We supply robot arms and grippers to universities and technical colleges through our catalogue. Customers now ask for a five-fingered robotic hand, a right one, that can handle cups, tools and other things made for people. We expect to sell 150 a year. It will be a premium product, so cost matters less than precise motion and easy repair.

It needs fifteen driven axes, three to each digit. Each finger should bend at least 80° at the knuckle and 90° further out, and spread at least 10° to either side. The thumb must meet the index fingertip pad to pad. Each fingertip must carry 0.3 kg in any direction, and a straight finger must bear a 10 N push on its pad. Unloaded joints should reach 180°/s.

The arm has no room for drives or electronics, so everything sits in the hand: at most 260 mm from the arm's face to the longest fingertip, with a palm up to 110 mm wide and 55 mm thick, and under 800 g. Our adapter has a flat face, four M3 screws on a 28 mm circle, a 16 mm spigot less than 2 mm high, and a 3 mm dowel on the same circle, midway between two screws. The arm gives 12 V and 84 W. Power and serial data should share one cable, and no other wire may show.

The arm's stop button cuts the supply. The hand must then keep its grip, and a person must be able to free the object with a simple tool, without taking the hand apart.

It will work indoors, in dry teaching labs, where students break things. One failed joint must be replaceable without scrapping its digit.

We are a small precision machine shop that also prints plastic parts. We can't pay for moulds at this volume, and two fitters assemble everything by hand.

---

**What a fingertip asks of its root**

The hardest demand is 0.3 kg in any direction. I put the load 40 mm beyond a finger's outer joint. With 50 mm between the two bends and the spread axis 14 mm below the knuckle, the spread joint works on a 104 mm lever: 0.3 × 9.81 × 0.104 = 0.31 N m. The finger's own weight adds about 0.02, so a spread joint needs 0.33 N m. No other joint needs more, and one drive can serve all fifteen.

The 10 N push gives 10 × 0.09 = 0.9 N m at the knuckle. The hand can do worse to itself. If an outer joint reaches its 0.7 N m peak on a straight finger, the pad sees 0.7 / 0.04 = 17.5 N and the knuckle 1.6 N m. I size the load path for that.

**A joint that grips with the current off**

Tendons pulled from the palm would make slim fingers. But each would cross the joints before its own, need tensioning, and still need something to hold it when the supply is cut. I put a motor at each joint instead.

A bevel pair would turn the motor's axis efficiently and need only about 230:1 in all. It also runs backward, so it would need fifteen brakes. A worm loses most of its power to friction, and that friction does the holding.

The motor is a bought 12 mm brushless unit with a 36:1 planetary head. A single-start worm on a 19-tooth wheel makes 684:1. Torque is 1.9 mN m × 36 × 0.85 × 19 × 0.35 × 0.94 = 0.36 N m, and speed is 21,000 / 684 = 31 rpm, or 184°/s. The lead angle is 5.2°, so the worm alone locks from a friction of about 0.09. Its bushes and the gear head help.

The worm is case-hardened steel and the wheel phosphor bronze. At 1.6 N m the mesh carries 1.6 / 0.00477 = about 340 N, which pushes along the worm. Two 3 × 6 mm thrust bearings, rated at 400 N, take it in either direction and keep it out of the gear head. A screwed foot bush sets their play.

The output shaft could run in small flanged ball bearings, and at the outer joints and the thumb's opposition it does. Their limit is 169 N. A spread joint also takes the finger's tilt, 17.5 N × 104 mm over bushes 9.5 mm apart, which is 190 N on each. At a base joint the mesh alone puts 340 / 2 = 170 N on each. So the spread and base joints have bronze bushes in the same seats, at about 13 MPa from that tilt.

At the bending joints both shaft ends are taken by links or levers. The angle magnet is therefore a ring on the wheel's hub, read from the side by a sensor on the joint's board.

**Three axes in a finger's length**

The drive is 11 mm wide at its gear case and ends 36.5 mm below its output. In a finger, that motor must pass the knuckle's case, whose corner lies 12.9 mm from the knuckle axis. Together that is 49.4 mm, hence 50 mm between the bends. The motor is off-centre and clears the corner by 0.7 mm.

This also settles what the three axes do. A third bend instead of the spread would need another 50 mm. With knuckles at 140 mm and a limit of 260, only 20 mm would remain for a tip, and the gear case takes 7 of that. So each finger has a spread, a base bend and a middle bend.

The spread drives stand in the palm, against a metal frame. Each knuckle housing rides on a spread shaft, and its motor hangs into the palm. Finger covers are 19.5 mm wide, so a 21 mm pitch leaves 1.5 mm between them.

A printed cover could carry the finger's load, but nylon creeps under small screws. Two milled 7075 links do it instead, keyed to the base shaft and to the next housing. The cover is a sleeve over them. In a tip, two stainless levers reach to a solid core under the pad.

**The thumb's upright post**

The thumb needs to swing across the palm and also bend. Its base drive hangs on an upright axis in a carrier and turns with it. A flat-lying drive above the wrist turns the carrier's foot. The base motor ends 34.5 mm above the wrist face and the foot's top is at 34.25, which sets the 46 mm between pivot and lower drive. A 683 bearing in the mount's arm steadies the carrier's head.

With the index at 72° and 35° and the thumb leaning 55° with 15° at its tip, the tips would meet, but the index tip would lie at 107° from upright and the thumb's at 40°, 67° away from lying flat on each other. So the printed thumb tip has a second pad, a flat slanted 35° across its end, and the pinch has its own angles: 72° and 28° for the index, and for the thumb a lean of 45° with a straight tip. The index pad slopes 20° toward its end, so it lies at 72 + 28 - 20 = 80° from upright, and the thumb's flat at 45 + 35 = 80°. The middle of the flat is then 139 mm above the arm's face and the index pad 140 mm. Less than 1° more at the knuckle closes that gap.

**Making 150 a year**

Six printed shapes would mean six moulds, so shells, covers and tips are sintered in PA12 and painted. Walls are 1.6 mm on the palm and 1.2 mm on the digits. Frame, housings, links and thumb mount are milled from 7075. Worms, shafts and bushes are turned. The wheel has a hollow throat that wraps the worm, so it must be hobbed with a hob of the worm's own size.

**Fifteen leads and one plug**

Each motor has its own board with driver, angle sensor and bus transceiver, soldered to the motor's pins. Four wires then serve a joint: 12 V, ground and an RS-485 pair. Fifteen motors at 0.35 A draw 5.3 A, within the 7 A supply. All peaks together would be 10.2 A, so the main board measures the current and shares it out. Each lead has its own 1 A fuse. One four-pole socket in the back carries power and the host's serial pair.

The lead to a finger's middle joint bends with the knuckle. It is flat, with 0.025 mm strands, and lies in a loop that never closes below a 4.5 mm radius: 0.0125 / 4.5 = 0.3% strain. How many bends it lasts has to be tested.

**Assembly and repair**

Output bushes are pressed into the bare housing and reamed in line before the wheel goes in, because a reamer can't pass the wheel's flat. Each drive is completed on the bench. A finger is built as a unit and fixed to the frame with two screws from behind. The thumb root, main board, back shell and palm shell follow, and the thumb's segments go on last. For service the thumb points straight out and the palm shell slides off over it.

A dead hand is opened with a 1.5 mm ball-end key. Worms and motor shafts have hexagon sockets, and a tube in the palm shell leads the key to the opposition motor in any pose. A 2.2 mm slot down each fingertip's back leads it to the middle joint's worm. The slot stops short of the hood's edge, which stays closed as a bridge.

**Against the brief**

- Axes and travel: met. There are fifteen; fingers bend 90° and 100°, where 80° and 90° are asked, and spread 15° each way, where 10° is. A spread finger stops at 83° at the knuckle, and neighbours open 24° at most. The controller must hold these limits.
- Pinch: met by calculation, with the thumb's second pad. It and the index pad both lie at 80° from upright, and the index pad's curve leaves the flat by less than 0.4 mm over its 8 mm.
- Payload: to be tested. Calculation gives 0.36 N m against 0.33, and the worm's efficiency decides that thin margin.
- 10 N push: met by calculation, 190 N on a 400 N thrust bearing. There is no clutch. I estimate that the wheel's flanks reach their limit near 18 N and a tooth yields near 30 N; both are to be tested. The hand's own 17.5 N nearly reaches the first, so the controller must limit an outer joint's torque further on a straight finger.
- Speed: to be tested. The motor's unloaded 21,000 rpm gives 184°/s, and drag in the worm and its bushes may take up that 2% margin.
- Precise motion: open. The mesh's 0.06 mm of backlash and the worm's 0.02 mm of end play make 0.08 / 4.77 = 0.017 rad, or 1°, at each joint. From the knuckle alone that is 1.5 mm at a straight finger's pad. The buyer must say whether that will do.
- Size: met, 235 mm long of 260, with a palm 97 mm wide of 110 and about 48 mm thick of 55.
- Mass: estimated at 620 to 700 g of 800, to be weighed.
- Arm face, 12 V, 84 W and one cable: met, with four M3 holes and a 3 mm dowel hole on 28 mm, a 16 mm recess 2 mm deep, and 5.7 A of 7 with the logic. Whether the host speaks RS-485 has to be asked: the arm has no room for an adapter, so a plain UART would need its own interface on the main board. Hidden wires are missed at the thumb, whose tip lead crosses the open recess, and behind a fully bent knuckle, where a finger's flat lead shows. A cloth gaiter that unclips from the palm shell must close the recess round the thumb, and a flap that lifts for the key the back of each knuckle; their drag has to be tested with the payload and the speed, and the thumb's travel checked with the gaiter on.
- Grip without power: to be tested, since grease and vibration affect it.
- Release: met for grips that the thumb closes, but slowly: swinging it 30° takes 57 turns of the key. Without the slots in the fingertips, a finger's middle joint would be reached only from 30° of base bend or 70° of its own, and a hook grip below those angles would stay shut. Through the slot the key reaches it at any bend, and 30° takes 1.6 turns of the worm. Base and spread joints aren't reached at all. What they alone hold, against the palm or between two fingers, can't be freed, so the target is missed there. It could be a student's finger, too. A way to these joints has to be worked out.
- Repair: met by exchanging a whole drive. Its keyed shaft ends are held by retaining compound, which must be broken first; it is a low-strength grade everywhere but at the thumb's opposition. There the bond yields only to heat that would soften the 7075 carrier, so the carrier is exchanged too.
- Dry labs: met. The joint gaps are open, so the hand mustn't get wet.
- Cost: not costed. Nor are the hours: 150 hands are 2,250 drives a year for two fitters, so the first ones have to be timed.

There are no touch sensors; grip force is judged from motor current, which the worm's friction blurs. Holding cups and tools with painted nylon tips has to be tried.

The gaiter, the knuckle flaps and the way to the base and spread joints aren't in the model below yet, and I hold back its release until all of them are.

design.py (build123d, millimetres) builds the pieces and their assembly, and ends with product, the parts list, where each made piece names the folder of its shop programs. Its other words: bodies: what moves as one, the first standing still; joins: how the copies of a body hold; joints: a tree, each at 0 in the pose drawn; flexible: thin and springy; couples: gears, screws, belts and cables; cables: drawn only; order: each copy with the way it comes from, and how far; show: about six seconds of the product at work; stands: false if it is held, hung or bolted down; mounted: what a wall, door or bench holds; part_of: the larger machine; yearly: how many are made in a year; spec: the ratings, loads, sizes and flows of such a product; drives: what moves each axis; tools: tool points with their payload; tolerances: datums, sizes and fits that matter, by piece. Part 1 of 3:

FILE: design.py
"""Five-fingered modular robot hand, right: fifteen axes, each driven by one worm module."""

import functools
import math

from build123d import *


# ---------------------------------------------------------------- layout and pose
FINGERS = ("index", "middle", "ring", "little")
FINGER_PITCH = 21
INDEX_X = 25.5
KNUCKLE_Y = -1
KNUCKLE_Z = (136, 140, 132, 126)
SPREAD_DROP = 14  # spread axis under the base bend's axis
SPREAD_BACK = 10  # middle of the spread module behind the base bend's axis
FINGER_LINK = 50
THUMB_LINK = 52
TIP_LENGTH = 45
THUMB_TIP_LENGTH = 47.5
PAD = (0, -2, 40)  # where a tip takes its load
THUMB_POST = (26, -9)  # the upright opposition axis
THUMB_PIVOT_Z = 71
OPPOSITION_DROP = 46  # opposition module under the thumb's pivot
FINGER_POSE = ((4, 7, 20), (2, 18, 11), (0, 24, 11), (0, 30, 15))  # spread, base bend, middle bend
THUMB_POSE = (28, 38, 16)  # swing from the palm's normal, lean from upright, tip bend
FINGER_RANGE = ((-15, 15), (0, 90), (0, 100))
THUMB_RANGE = ((-30, 60), (29, 99), (0, 90))
# The axes also limit each other, and the controller holds these limits: the thumb stops where it closes on a finger; neighbouring fingers don't cross, and open 24 degrees at most, short of where their motors meet;
# a spread finger bends 83 degrees at most, short of the palm's rim; the rim of the recess bounds the thumb. Its rows: swing, least and most lean
THUMB_ENVELOPE = ((-30, 56, 74), (-15, 39, 89), (0, 32, 96), (15, 32, 97), (30, 34, 94), (45, 37, 91), (60, 42, 58))
THUMB_CLEAR = min(most for _, _, most in THUMB_ENVELOPE)  # a lean at which the whole swing is free

# ---------------------------------------------------------------- joint module: output along X, worm along Z at -Y, motor below
GEAR_MODULE = 0.5
PRESSURE_ANGLE = 20
WHEEL_TEETH = 19
WHEEL_FACE = 4
WHEEL_RIM_R = 5.4  # on both sides of the throat
FLANK_HOLLOW = 0.14  # how deep the throat lies in each flank
WHEEL_HUB_D = 5.96  # with room for the magnet's epoxy
BACKLASH = 0.06
WORM_OFFSET = 7.5
WORM_PITCH_D = 5.5
LEAD_ANGLE = math.degrees(math.asin(GEAR_MODULE / WORM_PITCH_D))
WHEEL_PITCH_R = GEAR_MODULE * WHEEL_TEETH / 2 / math.cos(math.radians(LEAD_ANGLE))
THROAT_R = WORM_OFFSET - WHEEL_PITCH_R - GEAR_MODULE
WORM_LEAD = math.pi * GEAR_MODULE / math.cos(math.radians(LEAD_ANGLE))
WORM_TIP_D = WORM_PITCH_D + 2 * GEAR_MODULE
WORM_ROOT_D = WORM_PITCH_D - 2.5 * GEAR_MODULE
WORM_GROOVE = 0.33  # width of the thread's floor
WORM_THREAD = 2.3  # half the threaded length
WORM_BEVEL = 0.3  # half the length of the cones at the thread's ends
WORM_SHOULDER_D = 4.2
WORM_SHOULDER = 2.9
WORM_TOP = 6.9
WORM_TAIL = 9.6
DRIVE_SLOT = (1.2, 2.2)  # width and depth of the slot that takes the gear motor's tang
RELEASE_HEX = (1.5, 1.3, 2)  # in the worm's free end and in the motor's rear shaft; a key in either turns a dead joint: across flats, depth, depth of its pilot
TANG = 1.1
THRUST_BEARING = (3, 6, 2.8)  # F3-6M, grooved: bore, outside, height
THRUST_WASHER = (0.8, 0.2)  # thickness, and by how much the two washers differ in bore and outside
WORM_SEAT = WORM_SHOULDER + THRUST_BEARING[2]
WORM_BORE = 7
JOURNAL_D = THRUST_BEARING[0] - 0.04
FOOT_BUSH = 1.5  # length of its bore
BUSH_THREAD = (7.5, 0.5, 1.4)  # M7.5 x 0.5, by which the foot bush takes the worm's thrust and sets its end play: diameter, pitch, length
FOOT_CUP = (6.05, 1.5)  # holds the thrust washer, and its outside centres the bush in the worm's bore: inside diameter, height
FOOT_SLOT = (6.4, 1, 0.6)  # for a forked driver, short of the thread: length, width, depth
FOOT_END = WORM_SEAT + FOOT_BUSH
TAPPED_END = WORM_SEAT - 0.9  # the tap runs past the seated bush's thread
NOSE_D = BUSH_THREAD[0]
NOSE_END = FOOT_END + 0.2  # the motor stands clear of the bush
PILOT_END = FOOT_END + 0.1
OUTPUT_BEARING = (5, 9, 3)  # MF95: bore, outside, width
BEARING_FLANGE = (10.2, 0.6)
OUTPUT_BUSH = (5.02, 9.02, 3.3, 6.2)  # in the same seat, at the spread and base joints, and short of the wheel's way in: bore, outside, inner and outer face
SLIP = 0.02  # play of a seat that takes retaining compound, and of the keyed shaft ends
PRESS = 0.006  # interference of a flanged bearing in its N7 seat
CASE_HALF = 5.5
CASE_FRONT = 12
CASE_TOP = 7
CASE_BOTTOM = 10.5
CASE_BEVEL = 1
CORNER_R = 12.9  # the case's upper front corner lies within this about the output axis, so that the next module swings over it
CHEEK_R = 5.5
CHEEK_GAP = CASE_HALF + BEARING_FLANGE[1] - OUTPUT_BEARING[2]  # half the room between the cheeks
WHEEL_HUB = 2 * CHEEK_GAP - 0.1  # length of the wheel's hub
WHEEL_ROOM_R = 5.6
LIP_RELIEF = (1.5, 7.6, 3.75)  # y, z and radius of the cut that opens the wheel room upward
LIP_HOLE_D = 4.5  # takes the top bush
NECK_D = 9
NECK_END = 12.5
SIDE_HOLES = (-2.1, 2.1)  # M1.6 in both sides, along the worm
LINK_SCREW_Z = -4.9  # a third, for a link
KEYWAY = (9.6, 1.2, 0.8)  # in both sides, along the worm: distance from the output axis, width, depth
TONGUE = (1.15, 0.7, -9.5, 2.5)  # on frame, thumb mount and links, takes the module's torque: width, height, lower and upper end
SET_SCREW_Z = -8.7  # in the -X side
SET_SCREW = 2.5  # its length
FRAME_SCREWS = (SIDE_HOLES[0], SET_SCREW_Z)  # in the +X side; the lower one takes a finger's tilt past the frame's ear
BOARD_Y = -0.5
BOARD_SCREW_Z = -8.2
LEAD_IN = 0.3
EDGE_BREAK = 0.2
SHAFT_D = 5
SHAFT_FLATS = 3.5
SHAFT_KEY = 2.2  # the wheel's flat, from the axis
SHAFT_SHOULDER = 6.25
SHAFT_END = 7.6  # short of the lever's face, so that the screw clamps the lever
SHAFT_THREAD = 2.5
MAGNET = (9.4, 6, 0.9)  # outside, bore, width
MOTOR_D = 12
MOTOR_END = 36.5
JOINT_BOARD = (12, 5.8, 35.9, 0.8)  # width, upper and lower end, thickness
JOINT_SOCKET = (1.2, -26.3)  # across the board, and z; the board is bare for 5 mm before its mouth
PLUG_END = JOINT_SOCKET[1] - 4.4
MOTOR_PINS = (8, 1.27, -34.8)  # count, pitch, z: they stand through plated holes of the board
MOTOR_PIN = (0.45, 0.65)  # pin and hole
LACING = (2.6, -32.4, 0.8)  # two holes through which the lead is laced to the board: distance, z, diameter
LEVER_T = 1.5
LEVER_R = 3.8
LEVER_REACH = 11
LEVER_END_R = 2.5
LEVER_FACE = SHAFT_SHOULDER + LEVER_T
SMALL = 1.6  # thread of the module's screws
SMALL_CLEAR = 1.8
SMALL_HEAD_ROOM = 3.2
SMALL_GRIP = 2.1  # metal under a small screw's head
COVER_GRIP = 2.3  # and where it lies on plastic, which settles
PIVOT_CLEAR = 2.7
PIVOT_HEAD_ROOM = 5.2  # the pan heads bear on links and levers, and stand in these holes as the dowels of a cover

# ---------------------------------------------------------------- links: two in each first segment carry its load from the base shaft to the next module
LINK_PLATE = (8.8, 8)  # back y, and upper end under the next joint
LINK_HEAD = (5.3, 12.2, 4.6, 1.3)  # lies on the module's side: front y, lower and upper end from its axis, thickness
LINK_SEAT = CASE_HALF + LINK_HEAD[3]
LINK_R = 2.8
LINK_SINK = 3.2
LINK_BREAST = ((1, -14), (-LEVER_R, -30))  # front edge, from the next joint
FINGER_HEEL = ((2.9, -LEVER_R), (6.5, 6.5), (6.5, 15), (LINK_PLATE[0], 34))  # back edge
THUMB_HEEL = ((2, -LEVER_R), (14.7, 6.9), (14.7, 9.7), (LINK_PLATE[0], 15.7))
FLEX_LEAD = (0.6, 2.4)  # to a finger's middle joint, four AWG 30 cores side by side: thickness, width
LEAD_LANE = (4.6, 0.7)  # in which it is tied to the left link and to the knuckle: width, depth
LINK_LANE = (4.8, 12.2, -15)  # y and z of the tie, and the lane's slope
TIE = (0.4, 3.3, 0.8)  # cord, and distance and diameter of its two holes

# ---------------------------------------------------------------- knuckle: a module housing with a yoke for the spread shaft
YOKE_LEG = (2, SPREAD_BACK - SHAFT_SHOULDER)
YOKE_END = SPREAD_BACK + SHAFT_SHOULDER
YOKE_BRIDGE = 3.4
YOKE_EYE_R = 4.2
YOKE_POCKET = (-2, 12.5)
YOKE_ACCESS_D = 3.6
YOKE_FILLET = 1.6
LEAD_NOTCH = 9.2  # y of the lead's lane in the bridge's side

# ---------------------------------------------------------------- covers. Rows: z, half width, front y, back y, front bevel, back bevel across and deep
COVER_WALL = 1.2
CHEEK_FACE = SHAFT_SHOULDER + 0.15
BED = 0.15  # room for the print's scatter round links and levers
CHANNEL_FACE = LEVER_FACE + BED
PIVOT_BOSS_D = 7.2  # inside a cover, round a pan head
SPREAD_RELIEF = (4.3, 0.4)  # clears the next finger's spread module: radius that stays round the pivot, and height at the side
TIP_ROOM = (8.95, 10.5)  # in a cover's mouth, for the bent tip: half width, and depth under the joint
FINGER_ROWS = ((-6, 9.75, -12, 15.5, 2.4, 4.4, 7), (25, 9.75, -11.8, 15.5, 2.4, 4.4, 7), (56, 9.75, -11, 15.5, 2.2, 4.4, 7))
FINGER_FOOT = ((-14, 5), (-5, -2), (-2.5, -4.4), (2.2, -4.4), (4.5, -2.6), (14, -0.5), (25, -0.5))  # lower edge, seen from the side
FINGER_WINDOW = (12.4, 15)  # height of the cut-out for the knuckle, and of its arch
THUMB_ROWS = ((-6, 10.1, -6.4, 19.6, 2.2, 3.2, 5), (20, 10, -7.1, 18, 2.6, 3.8, 6), (58, 9.75, -9.4, 15.3, 2.2, 4.4, 7))
THUMB_FOOT = ((-14, 9), (-4.8, 0.5), (-3, -4.6), (4, -4.6), (14, -2.2), (17, 9), (25, 12))
THUMB_WINDOW = (11, 13)
THUMB_STAY = (12.5, 8.5)  # second screw of the thumb cover: y, z
STAY_D = 4.5
FINGER_CROWN = ((-14, -12.2), (-9.5, -12.2), (-7, -5.2), (25, -5.2))  # upper edge, from the middle joint
THUMB_CROWN = ((-14, -9), (-6.4, -9), (-4.6, -5.2), (25, -5.2))
EAR = (5, 10.3, 5)  # front y, back y and top of the ears that hold the module
EAR_SLOT_D = 3.5
TIP_ROWS = ((-5, 8.7, -9, 16.1, 2.1, 3, 6), (4, 8.7, -9.2, 15.6, 2.2, 3.1, 6), (14, 8.7, -9.5, 14.3, 2.6, 3.2, 5.8), (22, 8.7, -8.8, 13.1, 2.7, 3.1, 5.4),
            (34, 7.5, -6.3, 11.2, 2.7, 3, 4.4), (40.5, 6.5, -4.1, 10.1, 2.5, 2.7, 3.4), (43.8, 5.3, -2, 9.2, 2.1, 2.2, 2.6), (TIP_LENGTH, 3.9, -0.1, 7.6, 1.6, 1.6, 1.8))
THUMB_TIP_ROWS = ((-5, 8.7, -7.4, 17.1, 1.8, 2.8, 6), (4, 8.7, -7.6, 16.3, 1.9, 2.9, 6), (14, 8.7, -8, 14.9, 1.9, 2.8, 5.6), (29, 8.7, -6, 12.8, 1.8, 2.9, 4.8),
                  (36, 7.6, -3.8, 11.7, 1.9, 2.6, 4.2), (43, 6.4, -1.2, 10.6, 2, 2.4, 3.2), (46.3, 5.5, 0.5, 9.6, 1.9, 2, 2.4), (THUMB_TIP_LENGTH, 4.2, 2, 8.2, 1.5, 1.6, 1.7))
TIP_FOOT = ((-14, -1), (-3, -4.2), (2, -4.2), (4.5, -1.5), (4.5, 6), (9.5, 6), (11.2, 2), (11.2, -4.4), (25, -4.4))
THUMB_TIP_FOOT = ((-14, 1.5), *TIP_FOOT[1:-2], (11.2, -1.5), (25, -1.5))
TIP_WINDOW = (3.8, 6)
TIP_HOLLOW = 7  # a tip is hollow up to so far from its end
TIP_LEVER = (3.1, 2.5)  # half width, corner radius
TIP_LIP_END = -0.7  # where the wall behind a lever ends, square
TIP_CORE = (4.6, -3.6, 4.8)  # ties the cheeks and the pad's wall round the levers' ends: back y, and lower and upper end from the screw
FINGERTIP_SCREW = 18.5  # on the little finger's side only
THUMB_TIP_SCREW = 26
THUMB_PAD = (2.7, 35)  # second pad, a flat across the thumb tip's end that meets the index pad: y at the very end, slant
KEY_SLOT_END = -1  # lower end of the slot down a fingertip's back, through which the release key reaches the middle joint's worm
TIP_INSERT = (2.5, 3.5, 4)  # thread, outside, length
EDGE_R = 1.6

# ---------------------------------------------------------------- palm. Rows: z, x from and to, y from and to, crown of front and back, front and back corner radius
SHELL_WALL = 1.6
SIDE_CROWN = 0.8
PALM_ROWS = ((0, -32.2, 30.8, -22, 20.8, 5, 3.5, 9, 7), (10, -32.8, 31.8, -22, 20.8, 5, 3.5, 9, 7), (20, -34.3, 34.6, -22, 21, 5, 3.5, 9, 7), (32, -38, 39, -23.2, 21.5, 4.6, 3.5, 10, 7),
             (45, -44.2, 42.6, -24, 22.2, 4.4, 3.5, 11, 7), (60, -48.8, 43.6, -24, 22.8, 4.8, 3.2, 12, 6.5), (75, -51, 43.6, -23.5, 22.8, 5, 3, 12, 6), (90, -51.6, 42.8, -22.3, 22.4, 4.2, 2.4, 12, 6),
             (105, -51.6, 41.6, -20.6, 21.8, 3.6, 1.6, 12, 5.5), (120, -51.2, 40.2, -19, 21.2, 3, 1, 12, 5), (134, -51, 39.4, -18, 20.8, 2.6, 0.8, 12, 5))
BACK_EDGE = (16, ((-60, 116), (-48, 118), (-30, 123), (-15, 128), (-3, 131), (7, 131), (22, 129), (38, 128), (50, 128)))  # y, and x, z along the rim
FRONT_EDGE = (-10, ((-60, 110), (-46, 110), (-33, 110.5), (-26, 115.5), (-19, 118.3), (-5, 120), (22, 122), (38, 122.5), (50, 122.5)))
SEAM_Y = 6
SEAM_LIP = (2.5, 1.2, 36, 84)  # depth, thickness, from z, to z
SHELL_PLAY = 0.2
SHELL_FOOT = 0.6  # the shells end so far over the wrist face, which alone bears on the arm
PANEL = (-40, 23, 59, 15, 1.2)  # raised panel on the back: x from and to, lower edge, corner radius, height
VENT_CENTRE = (-9, 74.5)
VENT_R = 15
VENT_D = 1.6
PORT = (-8, 48)
PORT_D = 11
# Thumb recess: edge on the palm (x), edge on the side (y), bottom, top, corner radius
RECESS = (5.5, -4.5, 53, 92.5, 12)
RECESS_RELIEF = (23.2, 39.5)  # diameter and lower end of the room in which the thumb's board swings
SOCKET_RELIEF = (23.9, 5.2)  # diameter and height of the groove in it that the board's socket passes
CASE_RELIEF = 0.4  # room in the shell's wall round the corner of the opposition module
KEY_TUBE = (2.2, 4.4, 4)  # leads the release key from the little finger's side to the opposition motor: bore, outside, gap to the motor
PALM_PILLAR = (-7, 112, 118, 2, 0.8)  # between two base motors, hands a grasp's load to the ring finger's spread module: x, lower and upper end, width below, corner radius
PILLAR_FILLET = 1.4  # at its root
RIM = (4.5, 48, 97.5, 20, 1.5)  # swelling round the recess: back y, bottom, top, corner radius, height
SHELL_SCREWS = ((2, 13.5, -19.5), (-45, 86, -12.5))  # into the back shell's pillars: x, z and y of the head's seat
BRACKET_SCREW = (36.5, 96, -7.3)  # into the bracket over the thumb
SHELL_BOSS_D = 6.4
SHELL_GRIP = 2
SHELL_HEAD_ROOM = 4.4
INSERT = (2, 3, 3)  # thread, outside, length
KNUCKLE_HOLE_D = 4
KNUCKLE_BOSS_D = 4.8

# ---------------------------------------------------------------- frame, wrist and thumb root
FRAME_FRONT = KNUCKLE_Y + SPREAD_BACK + CASE_HALF
FRAME_BACK = FRAME_FRONT + 3
FRAME_FOOT_Y = FRAME_BACK - 8
FOOT_SCREW_Y = (FRAME_FOOT_Y + FRAME_BACK) / 2
FRAME_STEP_Z = 71
FRAME_LEFT = ((-19, 4), (-19, 20), (-33, 38), (-33, 60), (-40, 72))
FRAME_RIGHT = ((29.5, 72), (29.5, 40), (17, 20), (17, 4))
FRAME_SHOULDER = 84
FRAME_EAR = 5  # height of an ear above its spread axis
FRAME_EAR_END = 10.6
FRAME_NOTCH_R = 5
FRAME_WINDOWS = ((-22, 53, 10, 14), (12.5, 53, 9, 22), (-10, 64, 22, 8), (-2, 28, 26, 12))  # x, z, width, height
SOCKET_HOLE = (9.1, 8.3)  # panel cut-out of a size 0B socket: diameter, across flats
NUT_ROOM = (15, 2.5)
PILLAR_HOLE_D = 7.2
MOTOR_RELIEF = 0.8
POCKET_R = 2.5
WRIST_T = 5
WRIST_GROOVE = 1
WRIST_CENTRE = (-1, -3)
WRIST_CIRCLE = 28  # four M3 for the arm's adapter
WRIST_PILOT = (16, 2)  # H7 locating recess
WRIST_DOWEL = 3  # H7
FOOT_SCREWS = (-15, -5, 13)
FOOT_THREAD = 9.5
M3_CLEAR = 3.4
M3_SINK = 6.8
MOUNT_W = 10
MOUNT_WEB = 5
MOUNT_ARM = 3
MOUNT_REBATE = 1
MOUNT_SLOPE = (10.5, 2)  # the arm's top falls away under the index finger's spread motor: length, drop
SHELF_EDGE = 5.3  # behind the opposition axis, clear of the bearing's flange
MOUNT_SCREW_X = 24.5
MOUNT_SCREWS = (44, 65)
BRACKET = (21.5, 2, 6, 5)  # left end, height of the foot, width of the upright, thickness
BRACKET_TOP = 98.5
BRACKET_HOLES = ((23.8, -2.8), (28.8, -2.8))
CARRIER_SPINE = (13.8, 17.3, 9)  # front, back, width
CARRIER_TOP = (8.5, 10.7, 11.2)  # under and over the top arm, and top of its boss
CARRIER_FORK = (-5.3, -4.5)  # front y and lower z of the fork
FORK_PLAY = 0.1  # between the carrier's cheeks and its module, filled with retaining compound
ARM_PLAY = 0.3  # between the carrier's boss and the mount's arm; the bearing is bonded where it seats on the boss
SLIDE_IN = 0.4  # chamfers at the fork's mouth and under the arm
CARRIER_FOOT = 2.6
CARRIER_NOSE = (-2.3, -4.3)  # front y of the foot and of the top arm
CARRIER_BOSS_D = 4.3
DRIVE_HEAD = (8, 5.5, 0.4)  # of the opposition shaft, keyed in the carrier's foot: diameter, across flats, collar under the flats
HEAD_PLAY = 0.1  # across its milled flats, filled with retaining compound; its round sides centre it
TOP_BEARING = (3, 7, 3)  # 683
TOP_SHIELD = (5.7, 0.3)  # its sunk shields, inside which the pivot screw's head clamps the inner ring alone: diameter, depth
MAIN_BOARD = (-37, 13.6, 36, 81.5, 1.6)  # x from and to, z from and to, thickness
MAIN_HOLES = tuple((x, z) for z in (41, 59) for x in (-29.5, 3.5))
STANDOFF = (2.5, 10, 5, 5)  # thread, height, across flats, stud
DIGIT_SOCKETS = ((1.2, 68.5), (-6.3, 77.3), (-18.6, 68.5), (-26.1, 77.3), (-11, 59.7))  # x, z
THUMB_SOCKET = (10.6, 59.8)  # upright, for the thumb tip's lead; the recess leaves it open when the shell is on
DIGIT_PITCH = 1.25  # JST GH, four poles for each lead
DIGIT_PLUG = 7.3  # height of the mated pair
HOST_FLANGE = (10, 1.2)  # keyed push-pull socket, size 0B with four contacts (LEMO 0B.304): diameter, thickness
HOST_THREAD = (9, 0.6, 9, 8.2)  # diameter, pitch, length, across flats
HOST_BORE = 7
HOST_PINS = (2.5, 0.7, 0.95)  # circle, pin, hole in the board
HOST_NUT = (11, 2)
LEAD_D = 1.4  # four AWG 30 cores, twisted, in a PTFE jacket
LEAD_BEND = 4.5

FINGER_X = tuple(INDEX_X - k * FINGER_PITCH for k in range(4))
SPREAD_AXES = tuple((x, z - SPREAD_DROP) for x, z in zip(FINGER_X, KNUCKLE_Z))
MAIN_BOARD_Y = FRAME_FOOT_Y - STANDOFF[1]
MOUNT_BACK = FRAME_FOOT_Y + MOUNT_REBATE
MOUNT_SHELF = THUMB_PIVOT_Z - OPPOSITION_DROP - CASE_HALF
CARRIER_HEAD = THUMB_PIVOT_Z + CARRIER_TOP[2]
MOUNT_HEAD = CARRIER_HEAD + ARM_PLAY
FORK_HALF = CASE_HALF + FORK_PLAY / 2
MOUNT_TOP = MOUNT_HEAD + MOUNT_ARM
BRACKET_FACE = BRACKET_SCREW[2] + SHELL_GRIP
HEAD_SHOULDER = SHAFT_SHOULDER + DRIVE_HEAD[2]
HEAD_END = HEAD_SHOULDER + CARRIER_FOOT
CARRIER_SOLE = HEAD_SHOULDER - OPPOSITION_DROP
UP = (Align.CENTER, Align.CENTER, Align.MIN)
DOWN = (Align.CENTER, Align.CENTER, Align.MAX)
FAR = 200


# ================================================================ helpers
def across(y):
    """The plane at y on which a sketch has x to the right and z up; it extrudes toward -y."""
    return Plane.XZ.offset(-y)


def rod(d, start, end):
    way = Vector(end) - Vector(start)
    return Solid.make_cylinder(d / 2, way.length, Plane(origin=start, z_dir=way))


def block(x0, x1, y0, y1, z0, z1):
    return Solid.make_box(abs(x1 - x0), abs(y1 - y0), abs(z1 - z0), Plane((min(x0, x1), min(y0, y1), min(z0, z1))))


def funnel(d, mouth, way, size=LEAD_IN):
    """The chamfer at the mouth of a hole that runs along way."""
    return Solid.make_cone(d / 2 + size, d / 2, size, Plane(origin=mouth, z_dir=way))


def outline(points, radius=0.0, sharp=()):
    """A face through points, its corners rounded but for those listed in sharp."""
    face = Face(Wire.make_polygon(points))
    corners = [v for v in face.vertices() if radius and all((Vector(v) - Vector(points[k])).length > 1e-6 for k in sharp)]
    face = face.fillet_2d(radius, corners) if corners else face
    return face if face.normal_at().Z > 0 else -face


def keyed_hole(d=SHAFT_D, flats=SHAFT_FLATS):
    """A hole with two flats; as it stands, the broached one that takes an output shaft's end."""
    with BuildSketch(mode=Mode.PRIVATE) as hole:
        Circle(d / 2)
        Rectangle(flats, 2 * d, mode=Mode.INTERSECT)
    return hole.sketch


def even(rows, count):
    """Rows at even steps, on curves that pass through the given ones and never overshoot them."""
    steps = [math.hypot(b[0] - a[0], max(abs(v - u) for u, v in zip(a[1:4], b[1:4]))) for a, b in zip(rows, rows[1:])]
    rates = [[(v - u) / h for u, v in zip(a, b)] for a, b, h in zip(rows, rows[1:], steps)]
    slopes = [rates[0], *([2 * p * q / (p + q) if p * q > 0 else 0 for p, q in zip(a, b)] for a, b in zip(rates, rates[1:])), rates[-1]]
    out = []
    for i in range(count):
        s, k = i * sum(steps) / (count - 1), 0
        while k < len(steps) - 1 and s > steps[k]:
            s, k = s - steps[k], k + 1
        t, h = s / steps[k], steps[k]
        out.append([(1 + 2 * t) * (1 - t) ** 2 * a + t * (1 - t) ** 2 * h * p + t * t * (3 - 2 * t) * b + t * t * (t - 1) * h * q
                    for a, b, p, q in zip(rows[k], rows[k + 1], slopes[k], slopes[k + 1])])
    return out


def faired(rows, passes=2):
    """Each inner row drawn toward its neighbours, so that a loft through them has no ripple."""
    for _ in range(passes):
        rows = [rows[0], *([(a + 2 * b + c) / 4 for a, b, c in zip(*three)] for three in zip(rows, rows[1:], rows[2:])), rows[-1]]
    return rows


def digit_section(z, half, front, back, bevel, across_back, deep_back, wall=0.0):
    """Eight sides with rounded corners; with wall, the room inside."""
    half, front, back, cut = half - wall, front + wall, back - wall, 0.55 * wall
    right = [(half - bevel + cut, front), (half, front + bevel - cut), (half, back - deep_back + 1.3 * cut), (half - across_back + 0.8 * cut, back)]
    face = outline(right + [(-x, y) for x, y in reversed(right)], EDGE_R - 0.6 * wall)
    return Pos(0, 0, z) * face.outer_wire()


@functools.cache
def digit_body(rows, count, wall=0.0, top=None):
    """A cover's outer body, or with wall the room in it, which runs past its open ends."""
    rows = [r for r in even(rows, count) if top is None or r[0] <= top]
    if wall:
        rows[0][0] -= 1
        rows[-1][0] += top is None
    return Solid.make_loft([digit_section(*r, wall) for r in rows])


def palm_section(z, x0, x1, y0, y1, crown_front, crown_back, r_front, r_back, wall=0.0):
    """Four crowned sides with rounded corners; with wall, the room inside."""
    x0, x1, y0, y1 = x0 + wall, x1 - wall, y0 + wall, y1 - wall
    left, right, front, back = x0 + SIDE_CROWN, x1 - SIDE_CROWN, y0 + crown_front, y1 - crown_back
    x, y = (x0 + x1) / 2, (front + back) / 2
    ring = [(left, front), (x, y0), (right, front), (x1, y), (right, back), (x, y1), (left, back), (x0, y), (left, front)]
    face = Face(Wire([Edge.make_three_point_arc(*ring[k:k + 3]) for k in (0, 2, 4, 6)]))
    for radius, at in ((r_front, front), (r_back, back)):
        face = face.fillet_2d(radius - wall, [v for v in face.vertices() if abs(v.Y - at) < 1e-4])
    return Pos(0, 0, z) * face.outer_wire()


@functools.cache
def palm_body(wall=0.0, grow=(0, 0, 0, 0)):
    """The palm's outer body, or with wall the room in it; grow moves its four sides."""
    rows = [[r[0], *(v + g for v, g in zip(r[1:5], grow)), *r[5:]] for r in faired(even(PALM_ROWS, 20))]
    if wall:
        rows[0][0] -= 1
        rows[-1][0] += 1
    return Solid.make_loft([palm_section(*r, wall) for r in rows])


# ================================================================ joint module
def case_side():
    """The gear case seen along its output shaft."""
    with BuildSketch(mode=Mode.PRIVATE) as side:
        with BuildLine():
            cheek = CenterArc((0, 0), CHEEK_R, -90, 158)
            corner = RadiusArc((-math.sqrt(CORNER_R ** 2 - CASE_TOP ** 2), CASE_TOP), (-CASE_FRONT, math.sqrt(CORNER_R ** 2 - CASE_FRONT ** 2)), -CORNER_R)
            Polyline(cheek @ 1, (-1.5, CASE_TOP), corner @ 0)
            Polyline(corner @ 1, (-CASE_FRONT, -CASE_BOTTOM), (BOARD_Y, -CASE_BOTTOM), (BOARD_Y, -CHEEK_R), cheek @ 0)
        make_face()
    return side.sketch


def gear_case(side):
    """A block with that outline, bored for worm, wheel, bearings and motor."""
    y = -WORM_OFFSET
    with BuildPart(mode=Mode.PRIVATE) as case:
        with BuildSketch(Plane.YZ):
            add(side)
        extrude(amount=CASE_HALF, both=True)
        with BuildSketch():  # bevels on the front's upright edges
            for s in (1, -1):
                add(outline([(s * (CASE_HALF - 2 * CASE_BEVEL), -CASE_FRONT - CASE_BEVEL), (s * (CASE_HALF + CASE_BEVEL), -CASE_FRONT - CASE_BEVEL), (s * (CASE_HALF + CASE_BEVEL), 2 * CASE_BEVEL - CASE_FRONT)]))
        extrude(amount=NECK_END, both=True, mode=Mode.SUBTRACT)
        add(rod(NECK_D, (0, y, -CASE_BOTTOM), (0, y, -NECK_END)))
        for d, end in ((WORM_BORE + SLIP, WORM_SEAT), (BUSH_THREAD[0], -TAPPED_END), (NOSE_D + SLIP, -PILOT_END)):  # for the worm, its foot bush and the motor's nose
            add(rod(d, (0, y, end), (0, y, -NECK_END)), mode=Mode.SUBTRACT)
        add(funnel(NOSE_D + SLIP, (0, y, -NECK_END), (0, 0, 1)), mode=Mode.SUBTRACT)
        add(rod(LIP_HOLE_D, (0, y, 0), (0, y, CASE_TOP)), mode=Mode.SUBTRACT)
        with BuildSketch(Plane.YZ):  # room for the wheel
            Circle(WHEEL_ROOM_R)
            with Locations(LIP_RELIEF[:2]):
                Circle(LIP_RELIEF[2])
        extrude(amount=CHEEK_GAP, both=True, mode=Mode.SUBTRACT)
        with BuildSketch(Plane.YZ):
            Circle((OUTPUT_BEARING[1] - PRESS) / 2)
        extrude(amount=CASE_HALF, both=True, mode=Mode.SUBTRACT)
        add([funnel(OUTPUT_BEARING[1] - PRESS, (s * CASE_HALF, 0, 0), (-s, 0, 0), EDGE_BREAK) for s in (1, -1)], mode=Mode.SUBTRACT)
        add(rod(2, (0, y, SET_SCREW_Z), (-CASE_HALF, y, SET_SCREW_Z)), mode=Mode.SUBTRACT)  # M2
        add(rod(SMALL, (0, y, BOARD_SCREW_Z), (0, BOARD_Y, BOARD_SCREW_Z)), mode=Mode.SUBTRACT)
    return case.part


def make_joint_housing():
    with BuildPart() as housing:
        add(gear_case(case_side()))
        with BuildSketch(Plane.YZ):
            with Locations([(-WORM_OFFSET, z) for z in (LINK_SCREW_Z, *SIDE_HOLES)]):
                Circle(SMALL / 2)
        extrude(amount=CASE_HALF, both=True, mode=Mode.SUBTRACT)
        add(rod(SMALL, (0, -WORM_OFFSET, FRAME_SCREWS[1]), (CASE_HALF, -WORM_OFFSET, FRAME_SCREWS[1])), mode=Mode.SUBTRACT)
        with BuildSketch():  # keyways
            with Locations([(s * CASE_HALF, -KEYWAY[0]) for s in (1, -1)]):
                Rectangle(2 * KEYWAY[2], KEYWAY[1])
        extrude(amount=CASE_BOTTOM, both=True, mode=Mode.SUBTRACT)
    return housing.part


def knuckle_side():
    """The gear case with the bridge and the front leg of its yoke."""
    top, under = (LEVER_REACH - SPREAD_DROP + s * YOKE_BRIDGE / 2 for s in (1, -1))
    sole = -SPREAD_DROP - YOKE_EYE_R
    with BuildSketch(mode=Mode.PRIVATE) as side:
        add(case_side())
        add(outline([(0, top), (YOKE_END, top), (YOKE_END, under), (YOKE_LEG[1], under), (YOKE_LEG[1], sole), (YOKE_LEG[0], sole), (YOKE_LEG[0], -CHEEK_R), (0, -CHEEK_R)]))
        fillet([v for v in side.vertices() if 0 < v.X < CHEEK_R and (abs(v.Y - top) < 1e-4 or abs(v.Y - under) < 1e-4)], YOKE_FILLET)
    return side.sketch


def yoke_leg():
    """The front leg, seen along the spread axis."""
    with BuildSketch(mode=Mode.PRIVATE) as leg:
        with BuildLine():
            eye = CenterArc((0, -SPREAD_DROP), YOKE_EYE_R, 195, 150)
            Polyline(eye @ 1, (CASE_HALF, -CASE_BOTTOM), (CASE_HALF, 0), (-CASE_HALF, 0), (-CASE_HALF, -CASE_BOTTOM), eye @ 0)
        make_face()
    return leg.sketch


def wheel_way():
    """The pocket through which the wheel goes into a knuckle, seen from above."""
    start, end = YOKE_POCKET
    return outline([(-CHEEK_GAP, start), (CHEEK_GAP, start), (CHEEK_GAP, end), (-CHEEK_GAP, end)], YOKE_FILLET)


def make_knuckle_housing():
    screw_z = LEVER_REACH - SPREAD_DROP
    with BuildPart() as knuckle:
        add(gear_case(knuckle_side()))
        with BuildSketch(across(YOKE_LEG[1])):  # outline and holes of the leg
            Rectangle(4 * CASE_HALF, 2 * SPREAD_DROP, align=(Align.CENTER, Align.MAX))
            add(yoke_leg(), mode=Mode.SUBTRACT)
            with Locations((0, -SPREAD_DROP)):
                add(keyed_hole())
            with Locations((0, BOARD_SCREW_Z)):
                Circle(YOKE_ACCESS_D / 2)
        extrude(amount=YOKE_LEG[1] - YOKE_LEG[0], mode=Mode.SUBTRACT)
        with BuildSketch(Plane.XY.offset(-WHEEL_ROOM_R)):
            add(wheel_way())
        extrude(amount=WHEEL_ROOM_R + CASE_TOP, mode=Mode.SUBTRACT)
        add(rod(SMALL, (0, YOKE_POCKET[1] - 1, screw_z), (0, YOKE_END, screw_z)), mode=Mode.SUBTRACT)
        with Locations((-CASE_HALF, LEAD_NOTCH, screw_z)):  # lane for the lead, and holes for its tie
            Box(2 * LEAD_LANE[1], LEAD_LANE[0], 2 * YOKE_BRIDGE, mode=Mode.SUBTRACT)
        add([rod(TIE[2], (0, y, screw_z), (-CASE_HALF, y, screw_z)) for y in (LEAD_NOTCH - TIE[1] / 2, LEAD_NOTCH + TIE[1] / 2)], mode=Mode.SUBTRACT)
    return knuckle.part


def make_worm():
    """Single start, right hand; at z = 0 its groove faces +Y."""
    journal, shoulder, tip, root = JOURNAL_D / 2, WORM_SHOULDER_D / 2, WORM_TIP_D / 2, WORM_ROOT_D / 2
    flank = (tip + 0.1 - root) * math.tan(math.radians(PRESSURE_ANGLE))
    with BuildPart() as worm:
        with BuildSketch(Plane.XZ):
            add(outline([(0, WORM_TOP), (journal - EDGE_BREAK, WORM_TOP), (journal, WORM_TOP - EDGE_BREAK), (journal, WORM_SHOULDER), (shoulder, WORM_SHOULDER),
                         (shoulder, WORM_THREAD + WORM_BEVEL), (tip, WORM_THREAD - WORM_BEVEL), (tip, WORM_BEVEL - WORM_THREAD), (shoulder, -WORM_THREAD - WORM_BEVEL), (shoulder, -WORM_SHOULDER),
                         (journal, -WORM_SHOULDER), (journal, LEAD_IN - WORM_TAIL), (journal - LEAD_IN, -WORM_TAIL), (0, -WORM_TAIL)]))
        revolve(axis=Axis.Z)
        groove = Plane.XZ * outline([(root, -WORM_GROOVE / 2), (tip + 0.1, -WORM_GROOVE / 2 - flank), (tip + 0.1, WORM_GROOVE / 2 + flank), (root, WORM_GROOVE / 2)])
        turn = Solid.sweep(groove, Edge.make_helix(WORM_LEAD, WORM_LEAD, root), is_frenet=True)
        for k in range(-3, 3):
            add(Pos(0, 0, k * WORM_LEAD) * Rot(0, 0, 90) * turn, mode=Mode.SUBTRACT)
        with Locations((0, 0, -WORM_TAIL)):
            Box(2 * tip, *DRIVE_SLOT, align=UP, mode=Mode.SUBTRACT)
        with BuildSketch(Plane.XY.offset(WORM_TOP)):
            add(release_hex())
        extrude(amount=-RELEASE_HEX[1], mode=Mode.SUBTRACT)
        add(rod(RELEASE_HEX[0], (0, 0, WORM_TOP), (0, 0, WORM_TOP - RELEASE_HEX[2])), mode=Mode.SUBTRACT)
    return worm.part


def release_hex():
    with BuildSketch(mode=Mode.PRIVATE) as hexagon:
        RegularPolygon(RELEASE_HEX[0] / 2 + SLIP, 6, major_radius=False)
    return hexagon.sketch


def make_top_bush():
    """Bonded in the housing's lip."""
    length = CASE_TOP - WORM_SEAT
    with BuildPart() as bush:
        Cylinder((LIP_HOLE_D - SLIP) / 2, length, align=UP)
        chamfer(bush.edges().filter_by(GeomType.CIRCLE), EDGE_BREAK)
        Cylinder(THRUST_BEARING[0] / 2, length, align=UP, mode=Mode.SUBTRACT)
    return bush.part


def make_foot_bush():
    """Screwed in behind the worm; its slotted face lies at z = 0."""
    (d, _, threaded), (cup, high), bore, spigot = BUSH_THREAD, FOOT_CUP, THRUST_BEARING[0] / 2, WORM_BORE / 2
    top, crest, step = FOOT_BUSH + high, d / 2, (d - WORM_BORE) / 2
    with BuildPart() as bush:
        with BuildSketch(Plane.XZ):
            add(outline([(bore, 0), (crest - EDGE_BREAK, 0), (crest, EDGE_BREAK), (crest, threaded), (spigot, threaded + step), (spigot, top - EDGE_BREAK), (spigot - EDGE_BREAK, top),
                         (cup / 2, top), (cup / 2, FOOT_BUSH), (bore, FOOT_BUSH)]))
        revolve(axis=Axis.Z)
        with BuildSketch():
            SlotOverall(*FOOT_SLOT[:2])
        extrude(amount=FOOT_SLOT[2], mode=Mode.SUBTRACT)
    return bush.part


def make_output_bush():
    """Pressed into a bearing seat up to its flange, whose outer face lies at z = 0."""
    bore, outside, inner, outer = OUTPUT_BUSH
    with BuildPart() as bush:
        Cylinder(outside / 2, outer - inner, align=UP)
        chamfer(bush.edges().sort_by(Axis.Z)[-1], LEAD_IN)
        Cylinder(BEARING_FLANGE[0] / 2, outer - CASE_HALF, align=UP)
        Cylinder(bore / 2, outer - inner, align=UP, mode=Mode.SUBTRACT)
    return bush.part


def tooth_gap(z):
    """The gap beside the tooth on +X, at z from the wheel's middle. It narrows toward both faces as the worm curves away, so that the flanks wrap the worm."""
    pitch, slope = WHEEL_PITCH_R, math.tan(math.radians(PRESSURE_ANGLE))
    root, base, top = pitch - 1.25 * GEAR_MODULE, pitch * math.cos(math.radians(PRESSURE_ANGLE)), WHEEL_RIM_R + 0.1
    involute = lambda r: math.tan(a := math.acos(min(base / r, 1))) - a
    hollow = lambda r: min(FLANK_HOLLOW, (math.hypot(WORM_OFFSET - r, z) - (WORM_OFFSET - r)) * slope)
    half = lambda r: math.pi / 2 / WHEEL_TEETH + (BACKLASH / 2 - hollow(r)) / pitch + involute(r) - involute(pitch)
    middle = math.pi / WHEEL_TEETH + z * math.tan(math.radians(LEAD_ANGLE)) / pitch
    at = lambda r, a: Vector(r * math.cos(middle + a), r * math.sin(middle + a), z)
    radii = (root, base, (base + pitch) / 2, pitch, (pitch + top) / 2, top)
    left, right = ([at(r, s * half(r)) for r in radii] for s in (-1, 1))
    return Wire([*(Edge.make_spline(flank, parameters=list(radii)) for flank in (left, right)), Edge.make_line(left[0], right[0]), Edge.make_line(left[-1], right[-1])])


def wheel_bore():
    """Round with one flat."""
    with BuildSketch(mode=Mode.PRIVATE) as bore:
        Circle(SHAFT_D / 2)
        with Locations((-SHAFT_KEY, 0)):
            Rectangle(1, SHAFT_D, align=(Align.MAX, Align.CENTER), mode=Mode.SUBTRACT)
    return bore.sketch


def make_worm_wheel():
    """About Z; throated, with right-hand teeth at the worm's lead angle."""
    with BuildPart() as wheel:
        with BuildSketch(Plane.XZ):
            Rectangle(WHEEL_RIM_R, WHEEL_FACE, align=(Align.MIN, Align.CENTER))
            with Locations((WORM_OFFSET, 0)):
                Circle(THROAT_R, mode=Mode.SUBTRACT)
        revolve(axis=Axis.Z)
        gap = Solid.make_loft([tooth_gap(k * (WHEEL_FACE + 0.2) / 8) for k in range(-4, 5)])
        with PolarLocations(0, WHEEL_TEETH):
            add(gap, mode=Mode.SUBTRACT)
        Cylinder(WHEEL_HUB_D / 2, WHEEL_HUB)
        with BuildSketch():
            add(wheel_bore())
        extrude(amount=CHEEK_GAP, both=True, mode=Mode.SUBTRACT)
    return wheel.part


def make_output_shaft():
    """About Z; the wheel's flat looks to -X and runs out at the +Z end."""
    with BuildPart() as shaft:
        Cylinder((SHAFT_D - SLIP) / 2, 2 * SHAFT_END)
        chamfer(shaft.edges().filter_by(GeomType.CIRCLE), EDGE_BREAK)
        for s in (1, -1):
            add([block(t * (SHAFT_FLATS - SLIP) / 2, t * SHAFT_D, -SHAFT_D, SHAFT_D, s * SHAFT_SHOULDER, s * SHAFT_END) for t in (1, -1)], mode=Mode.SUBTRACT)
        add(block(SLIP - SHAFT_KEY, -SHAFT_D, -SHAFT_D, SHAFT_D, -CHEEK_GAP, SHAFT_END), mode=Mode.SUBTRACT)
        Cylinder(SHAFT_THREAD / 2, 2 * SHAFT_END, mode=Mode.SUBTRACT)
    return shaft.part


def make_opposition_shaft():
    """About Z; its head drives the thumb carrier, and the wheel's flat runs out at the -Z end."""
    head, flats, _ = DRIVE_HEAD
    with BuildPart() as shaft:
        Cylinder((SHAFT_D - SLIP) / 2, 2 * SHAFT_SHOULDER)
        with Locations((0, 0, SHAFT_SHOULDER)):
            Cylinder((head - SLIP) / 2, HEAD_END - SHAFT_SHOULDER, align=UP)
        ends = shaft.edges().filter_by(GeomType.CIRCLE).sort_by(Axis.Z)
        chamfer([ends[0], ends[-1]], LEAD_IN)
        add([block(s * (flats - HEAD_PLAY) / 2, s * head, -head, head, HEAD_SHOULDER, HEAD_END) for s in (1, -1)], mode=Mode.SUBTRACT)
        add(block(SLIP - SHAFT_KEY, -SHAFT_D, -SHAFT_D, SHAFT_D, CHEEK_GAP, -SHAFT_SHOULDER), mode=Mode.SUBTRACT)
    return shaft.part


def make_lever():
    """Closes a knuckle's yoke on the spread shaft."""
    top = LEVER_REACH + LEVER_END_R
    with BuildPart() as plate:
        with BuildSketch():
            Circle(LEVER_R)
            add(outline([(LEVER_R, 0), (LEVER_R, top), (-LEVER_R, top), (-LEVER_R, 0)], LEVER_END_R, sharp=(0, 3)))
            add(keyed_hole(), mode=Mode.SUBTRACT)
            with Locations((0, LEVER_REACH)):
                Circle(SMALL_CLEAR / 2, mode=Mode.SUBTRACT)
        extrude(amount=LEVER_T)
    return plate.part


def tip_lever(reach):
    """A flat lever from an output shaft's end to a tip's screw."""
    half, radius = TIP_LEVER
    with BuildPart(mode=Mode.PRIVATE) as plate:
        with BuildSketch():
            add(outline([(half, -LEVER_R), (half, reach + half), (-half, reach + half), (-half, -LEVER_R)], radius))
            add(keyed_hole(), mode=Mode.SUBTRACT)
            with Locations((0, reach)):
                Circle(PIVOT_CLEAR / 2, mode=Mode.SUBTRACT)
        extrude(amount=LEVER_T)
    return plate.part


def make_fingertip_lever():
    with BuildPart() as plate:
        add(tip_lever(FINGERTIP_SCREW))
    return plate.part


def make_thumb_tip_lever():
    with BuildPart() as plate:
        add(tip_lever(THUMB_TIP_SCREW))
    return plate.part


def link_plate(length, heel):
    """A link's plate from the side; it keeps behind the bent tip."""
    (back, end), front = LINK_PLATE, LINK_HEAD[0]
    top = [(back, length - end), (front, length - end), (front, length - TIP_ROOM[1])]
    return outline([*top, *((y, length + z) for y, z in LINK_BREAST), (-LEVER_R, -LEVER_R), *heel], LINK_R, sharp=(0, 1))

def link_head(length):
    """Its head, which is set in to the module's side."""
    (front, low, top, _), back = LINK_HEAD, KEYWAY[0] + TONGUE[0] / 2
    return outline([(y, length + z) for y, z in ((back, top), (front, top), (front, -low), (LINK_PLATE[0], -low), (back, TONGUE[2]))], 2, sharp=(2, 3, 4))


def link_tongue(length):
    wide, _, low, top = TONGUE
    return Pos(KEYWAY[0], length + (low + top) / 2) * Face.make_rect(wide, top - low)


def side_link(length, heel, holes=()):
    """The link on the +X side: keyed on the base shaft, and keyed and screwed to the next module."""
    with BuildPart(mode=Mode.PRIVATE) as link:
        with BuildSketch(Plane.YZ.offset(SHAFT_SHOULDER)):
            add(link_plate(length, heel))
            add(keyed_hole(), mode=Mode.SUBTRACT)
        extrude(amount=LEVER_T)
        with BuildSketch(Plane.YZ.offset(CASE_HALF)):
            add(link_head(length))
        extrude(amount=LINK_HEAD[3])
        with BuildSketch(Plane.YZ.offset(CASE_HALF)):
            add(link_tongue(length))
        extrude(amount=-TONGUE[1])
        add([rod(SMALL_CLEAR, (0, WORM_OFFSET, length + z), (20, WORM_OFFSET, length + z)) for z in (LINK_SCREW_Z, *SIDE_HOLES)], mode=Mode.SUBTRACT)
        add(funnel(SMALL_CLEAR, (LINK_SEAT, WORM_OFFSET, length + LINK_SCREW_Z), (-1, 0, 0), (LINK_SINK - SMALL_CLEAR) / 2), mode=Mode.SUBTRACT)
        for y, z in holes:
            add(rod(PIVOT_CLEAR, (0, y, z), (20, y, z)), mode=Mode.SUBTRACT)
    return link.part


def link_lane():
    """The floor of the lead's lane in the left finger link, under the tie: the lead runs along its X, and Z looks into the finger."""
    y, z, slope = LINK_LANE
    return Plane.YZ.offset(-SHAFT_SHOULDER - LEAD_LANE[1]).location * Pos(y, z) * Rot(0, 0, slope)


def make_right_finger_link():
    with BuildPart() as link:
        add(side_link(FINGER_LINK, FINGER_HEEL))
    return link.part


def make_left_finger_link():
    with BuildPart() as link:
        add(mirror(side_link(FINGER_LINK, FINGER_HEEL), Plane.YZ, mode=Mode.PRIVATE))
        with Locations(link_lane()):
            Box(30, LEAD_LANE[0], LEVER_T, align=UP, mode=Mode.SUBTRACT)
            with GridLocations(0, TIE[1], 1, 2):
                Cylinder(TIE[2] / 2, 2 * LEVER_T, mode=Mode.SUBTRACT)
    return link.part


def make_right_thumb_link():
    with BuildPart() as link:
        add(side_link(THUMB_LINK, THUMB_HEEL, [THUMB_STAY]))
    return link.part


def make_left_thumb_link():
    with BuildPart() as link:
        add(mirror(side_link(THUMB_LINK, THUMB_HEEL, [THUMB_STAY]), Plane.YZ, mode=Mode.PRIVATE))
    return link.part


def make_thumb_spacer():
    with BuildPart() as spacer:
        Cylinder(STAY_D / 2, 2 * SHAFT_SHOULDER)
        chamfer(spacer.edges().filter_by(GeomType.CIRCLE), EDGE_BREAK)
        Cylinder(SHAFT_THREAD / 2, 2 * SHAFT_SHOULDER, mode=Mode.SUBTRACT)
    return spacer.part


def motor_pins():
    """Where the motor's pins stand on the joint board."""
    count, pitch, z = MOTOR_PINS
    return [((k - (count - 1) / 2) * pitch, z - BOARD_SCREW_Z) for k in range(count)]


def lacing_holes():
    return [(JOINT_SOCKET[0] + s * LACING[0] / 2, LACING[1] - BOARD_SCREW_Z) for s in (1, -1)]


def make_joint_board():
    """Its origin is the screw's hole; +Y points to the joint."""
    width, top, end, thick = JOINT_BOARD
    with BuildPart() as board:
        with BuildSketch():
            with Locations((0, -(top + end) / 2 - BOARD_SCREW_Z)):
                Rectangle(width, end - top)
            Circle(SMALL_CLEAR / 2, mode=Mode.SUBTRACT)
            with Locations(motor_pins()):
                Circle(MOTOR_PIN[1] / 2, mode=Mode.SUBTRACT)
            with Locations(lacing_holes()):
                Circle(LACING[2] / 2, mode=Mode.SUBTRACT)
        extrude(amount=thick)
    return board.part


# ================================================================ finger and thumb covers
def side_cut(points, shift, side):
    """All that lies above (side 1) or below (-1) an edge that is drawn from the side."""
    points = [(y, z + shift) for y, z in points]
    corners = [(points[-1][0], shift + side * 40), (points[0][0], shift + side * 40)]
    straight = [k for k in range(1, len(points) - 1) if abs((Vector(points[k]) - Vector(points[k - 1])).cross(Vector(points[k + 1]) - Vector(points[k])).Z) < 1e-6]
    kept = [p for k, p in enumerate(points) if k not in straight]
    face = outline(kept + corners, 2, sharp=(0, len(kept) - 1, len(kept), len(kept) + 1))
    return Solid.extrude(Plane.YZ.offset(-20) * face, (40, 0, 0))


def window(height, arch, depth):
    """The arched cut-out in a cover's palm side."""
    with BuildPart(mode=Mode.PRIVATE) as cut:
        with BuildSketch(across(depth)):
            with BuildLine():
                Polyline((-3.8, height), (-CHEEK_FACE, height), (-CHEEK_FACE, -10), (CHEEK_FACE, -10), (CHEEK_FACE, height), (3.8, height))
                ThreePointArc((3.8, height), (0, arch), (-3.8, height))
            make_face()
        extrude(amount=15)
    return cut.part


def first_cover(rows, length, foot, crown, opening, screws):
    """The sleeve of a first segment, which slides down over its links: bosses for the pan heads below, ears on the links' heads above."""
    outer, (ear_front, ear_back, ear_top) = digit_body(rows, 3), EAR
    seat, start = LINK_SEAT + 0.1, length - LINK_PLATE[1] + 0.4
    with BuildPart(mode=Mode.PRIVATE) as room:
        add(digit_body(rows, 3, COVER_WALL))
        for s in (1, -1):
            add([rod(PIVOT_BOSS_D, (s * CHANNEL_FACE, y, z), (s * 20, y, z)) for y, z in screws], mode=Mode.SUBTRACT)
            with BuildSketch(across(30)):  # the ear's seat, with a lead-in
                add(outline([(s * x, z) for x, z in ((seat + 0.5, start), (20, start), (20, length + 10), (seat, length + 10), (seat, start + 1))]))
            extrude(amount=30 - ear_front, mode=Mode.SUBTRACT)
        add(block(-TIP_ROOM[0], TIP_ROOM[0], -20, ear_front, length - TIP_ROOM[1], length + 10))
    with BuildPart(mode=Mode.PRIVATE) as above:
        add(side_cut(crown, length, 1))
        with BuildSketch(Plane.YZ):
            add(outline([(ear_front, length - 8), (ear_back, length - 8), (ear_back, length + ear_top), (ear_front, length + ear_top)], 2.4, sharp=(0, 1)))
        extrude(amount=25, both=True, mode=Mode.SUBTRACT)
    with BuildPart(mode=Mode.PRIVATE) as cover:
        add(outer)
        add(above.part, mode=Mode.SUBTRACT)
        add(side_cut(foot, 0, -1), mode=Mode.SUBTRACT)
        add(room.part, mode=Mode.SUBTRACT)
        add(window(*opening, -3), mode=Mode.SUBTRACT)
        add([rod(PIVOT_HEAD_ROOM, (-20, y, z), (20, y, z)) for y, z in screws], mode=Mode.SUBTRACT)
        add([rod(SMALL_CLEAR, (-20, WORM_OFFSET, length + z), (20, WORM_OFFSET, length + z)) for z in SIDE_HOLES], mode=Mode.SUBTRACT)
        for s in (1, -1):  # one oblong recess for both heads
            with BuildSketch(Plane.YZ.offset(s * (CASE_HALF + COVER_GRIP))):
                with Locations((WORM_OFFSET, length)):
                    SlotCenterToCenter(SIDE_HOLES[1] - SIDE_HOLES[0], EAR_SLOT_D, rotation=90)
            extrude(amount=s * 5, mode=Mode.SUBTRACT)
    return cover.part


def make_finger_cover():
    (radius, high), side = SPREAD_RELIEF, FINGER_ROWS[0][1]
    with BuildPart(mode=Mode.PRIVATE) as relief:
        with BuildSketch(across(0)):
            with Locations(Pos(-side, high) * Rot(0, 0, FINGER_RANGE[0][0])):
                Rectangle(2 * side, side, align=(Align.CENTER, Align.MAX))
        extrude(amount=-20)
        add(rod(2 * radius, (-20, 0, 0), (20, 0, 0)), mode=Mode.SUBTRACT)
    with BuildPart() as cover:
        add(first_cover(FINGER_ROWS, FINGER_LINK, FINGER_FOOT, FINGER_CROWN, FINGER_WINDOW, [(0, 0)]))
        add(relief.part, mode=Mode.SUBTRACT)
    return cover.part


def make_thumb_cover():
    *_, (y, z), (front, top) = THUMB_HEEL
    with BuildPart() as cover:
        add(first_cover(THUMB_ROWS, THUMB_LINK, THUMB_FOOT, THUMB_CROWN, THUMB_WINDOW, [(0, 0), THUMB_STAY]))
        with BuildSketch(Plane.YZ):  # way for the links' heels
            add(outline([(front, -10), (y + BED, -10), (y + BED, z + BED), (front, top + 2 * BED)]))
        extrude(amount=CHANNEL_FACE, both=True, mode=Mode.SUBTRACT)
    return cover.part


def tip(rows, foot, screw_z, sides):
    """A tip with its hood, the room for the module's head, and channels for two levers, which are screwed to its core from those sides."""
    hollow, half, inner, (back, low, top) = rows[-1][0] - TIP_HOLLOW, TIP_LEVER[0] + BED, SHAFT_SHOULDER - 0.1, TIP_CORE
    with BuildPart(mode=Mode.PRIVATE) as room:
        add(digit_body(rows, 14, COVER_WALL, hollow + 3))
        add(block(-20, 20, -20, 30, hollow, 60), mode=Mode.SUBTRACT)
        add([block(s * CHEEK_FACE, s * 20, -20, 6, -10, 60) for s in (1, -1)], mode=Mode.SUBTRACT)
        add(block(-20, 20, -20, back, screw_z + low, screw_z + top), mode=Mode.SUBTRACT)
    with BuildPart(mode=Mode.PRIVATE) as part:
        add(digit_body(rows, 14))
        add(side_cut(foot, 0, -1), mode=Mode.SUBTRACT)
        add(room.part, mode=Mode.SUBTRACT)
        for s in (1, -1):
            with BuildSketch(Plane.YZ.offset(s * inner)):
                add(outline([(-half - 2 * LEAD_IN, -10), (6, -10), (6, TIP_LIP_END), (half, TIP_LIP_END), (half, screw_z + half + BED), (-half, screw_z + half + BED),
                             (-half, -2), (-half - 2 * LEAD_IN, -LEVER_R)]))
            extrude(amount=s * (CHANNEL_FACE - inner), mode=Mode.SUBTRACT)
        add(window(*TIP_WINDOW, -3), mode=Mode.SUBTRACT)
        add(rod(PIVOT_HEAD_ROOM, (-20, 0, 0), (20, 0, 0)), mode=Mode.SUBTRACT)
        add(rod(TIP_INSERT[1], (-SHAFT_SHOULDER, 0, screw_z), (SHAFT_SHOULDER, 0, screw_z)), mode=Mode.SUBTRACT)
        add([rod(PIVOT_HEAD_ROOM, (s * SHAFT_SHOULDER, 0, screw_z), (s * 20, 0, screw_z)) for s in sides], mode=Mode.SUBTRACT)
    return part.part


def make_fingertip():
    with BuildPart() as fingertip:
        add(tip(TIP_ROWS, TIP_FOOT, FINGERTIP_SCREW, [-1]))
        add(block(-KEY_TUBE[0] / 2, KEY_TUBE[0] / 2, WORM_OFFSET - KEY_TUBE[0] / 2, 20, KEY_SLOT_END, TIP_LENGTH + 1), mode=Mode.SUBTRACT)  # way for the release key
    return fingertip.part


def make_thumb_tip():
    y, slant = THUMB_PAD
    with BuildPart() as thumb_tip:
        add(tip(THUMB_TIP_ROWS, THUMB_TIP_FOOT, THUMB_TIP_SCREW, [1, -1]))
        with BuildSketch(Plane.YZ):  # all that lies before the second pad
            add(outline([*((y + z * math.tan(math.radians(slant)), THUMB_TIP_LENGTH + z) for z in (1, -12)), *((-20, THUMB_TIP_LENGTH + z) for z in (-12, 1))]))
        extrude(amount=20, both=True, mode=Mode.SUBTRACT)
    return thumb_tip.part


# ================================================================ palm shells
def rounded_wire(plane, u0, u1, v0, v1, radius):
    return (plane * outline([(u0, v0), (u1, v0), (u1, v1), (u0, v1)], radius)).outer_wire()


def above_rim():
    """All that lies over the palm's upper rim."""
    wires = []
    for y, (_, edge) in ((-40, FRONT_EDGE), (FRONT_EDGE[0], FRONT_EDGE), (BACK_EDGE[0], BACK_EDGE), (40, BACK_EDGE)):
        line = [Vector(x, y, z) for x, z in edge]
        corners = [line[-1], Vector(line[-1].X, y, FAR), Vector(line[0].X, y, FAR), line[0]]
        wires.append(Wire([Edge.make_spline(line), *(Edge.make_line(a, b) for a, b in zip(corners, corners[1:]))]))
    return Solid.make_loft(wires, ruled=True)
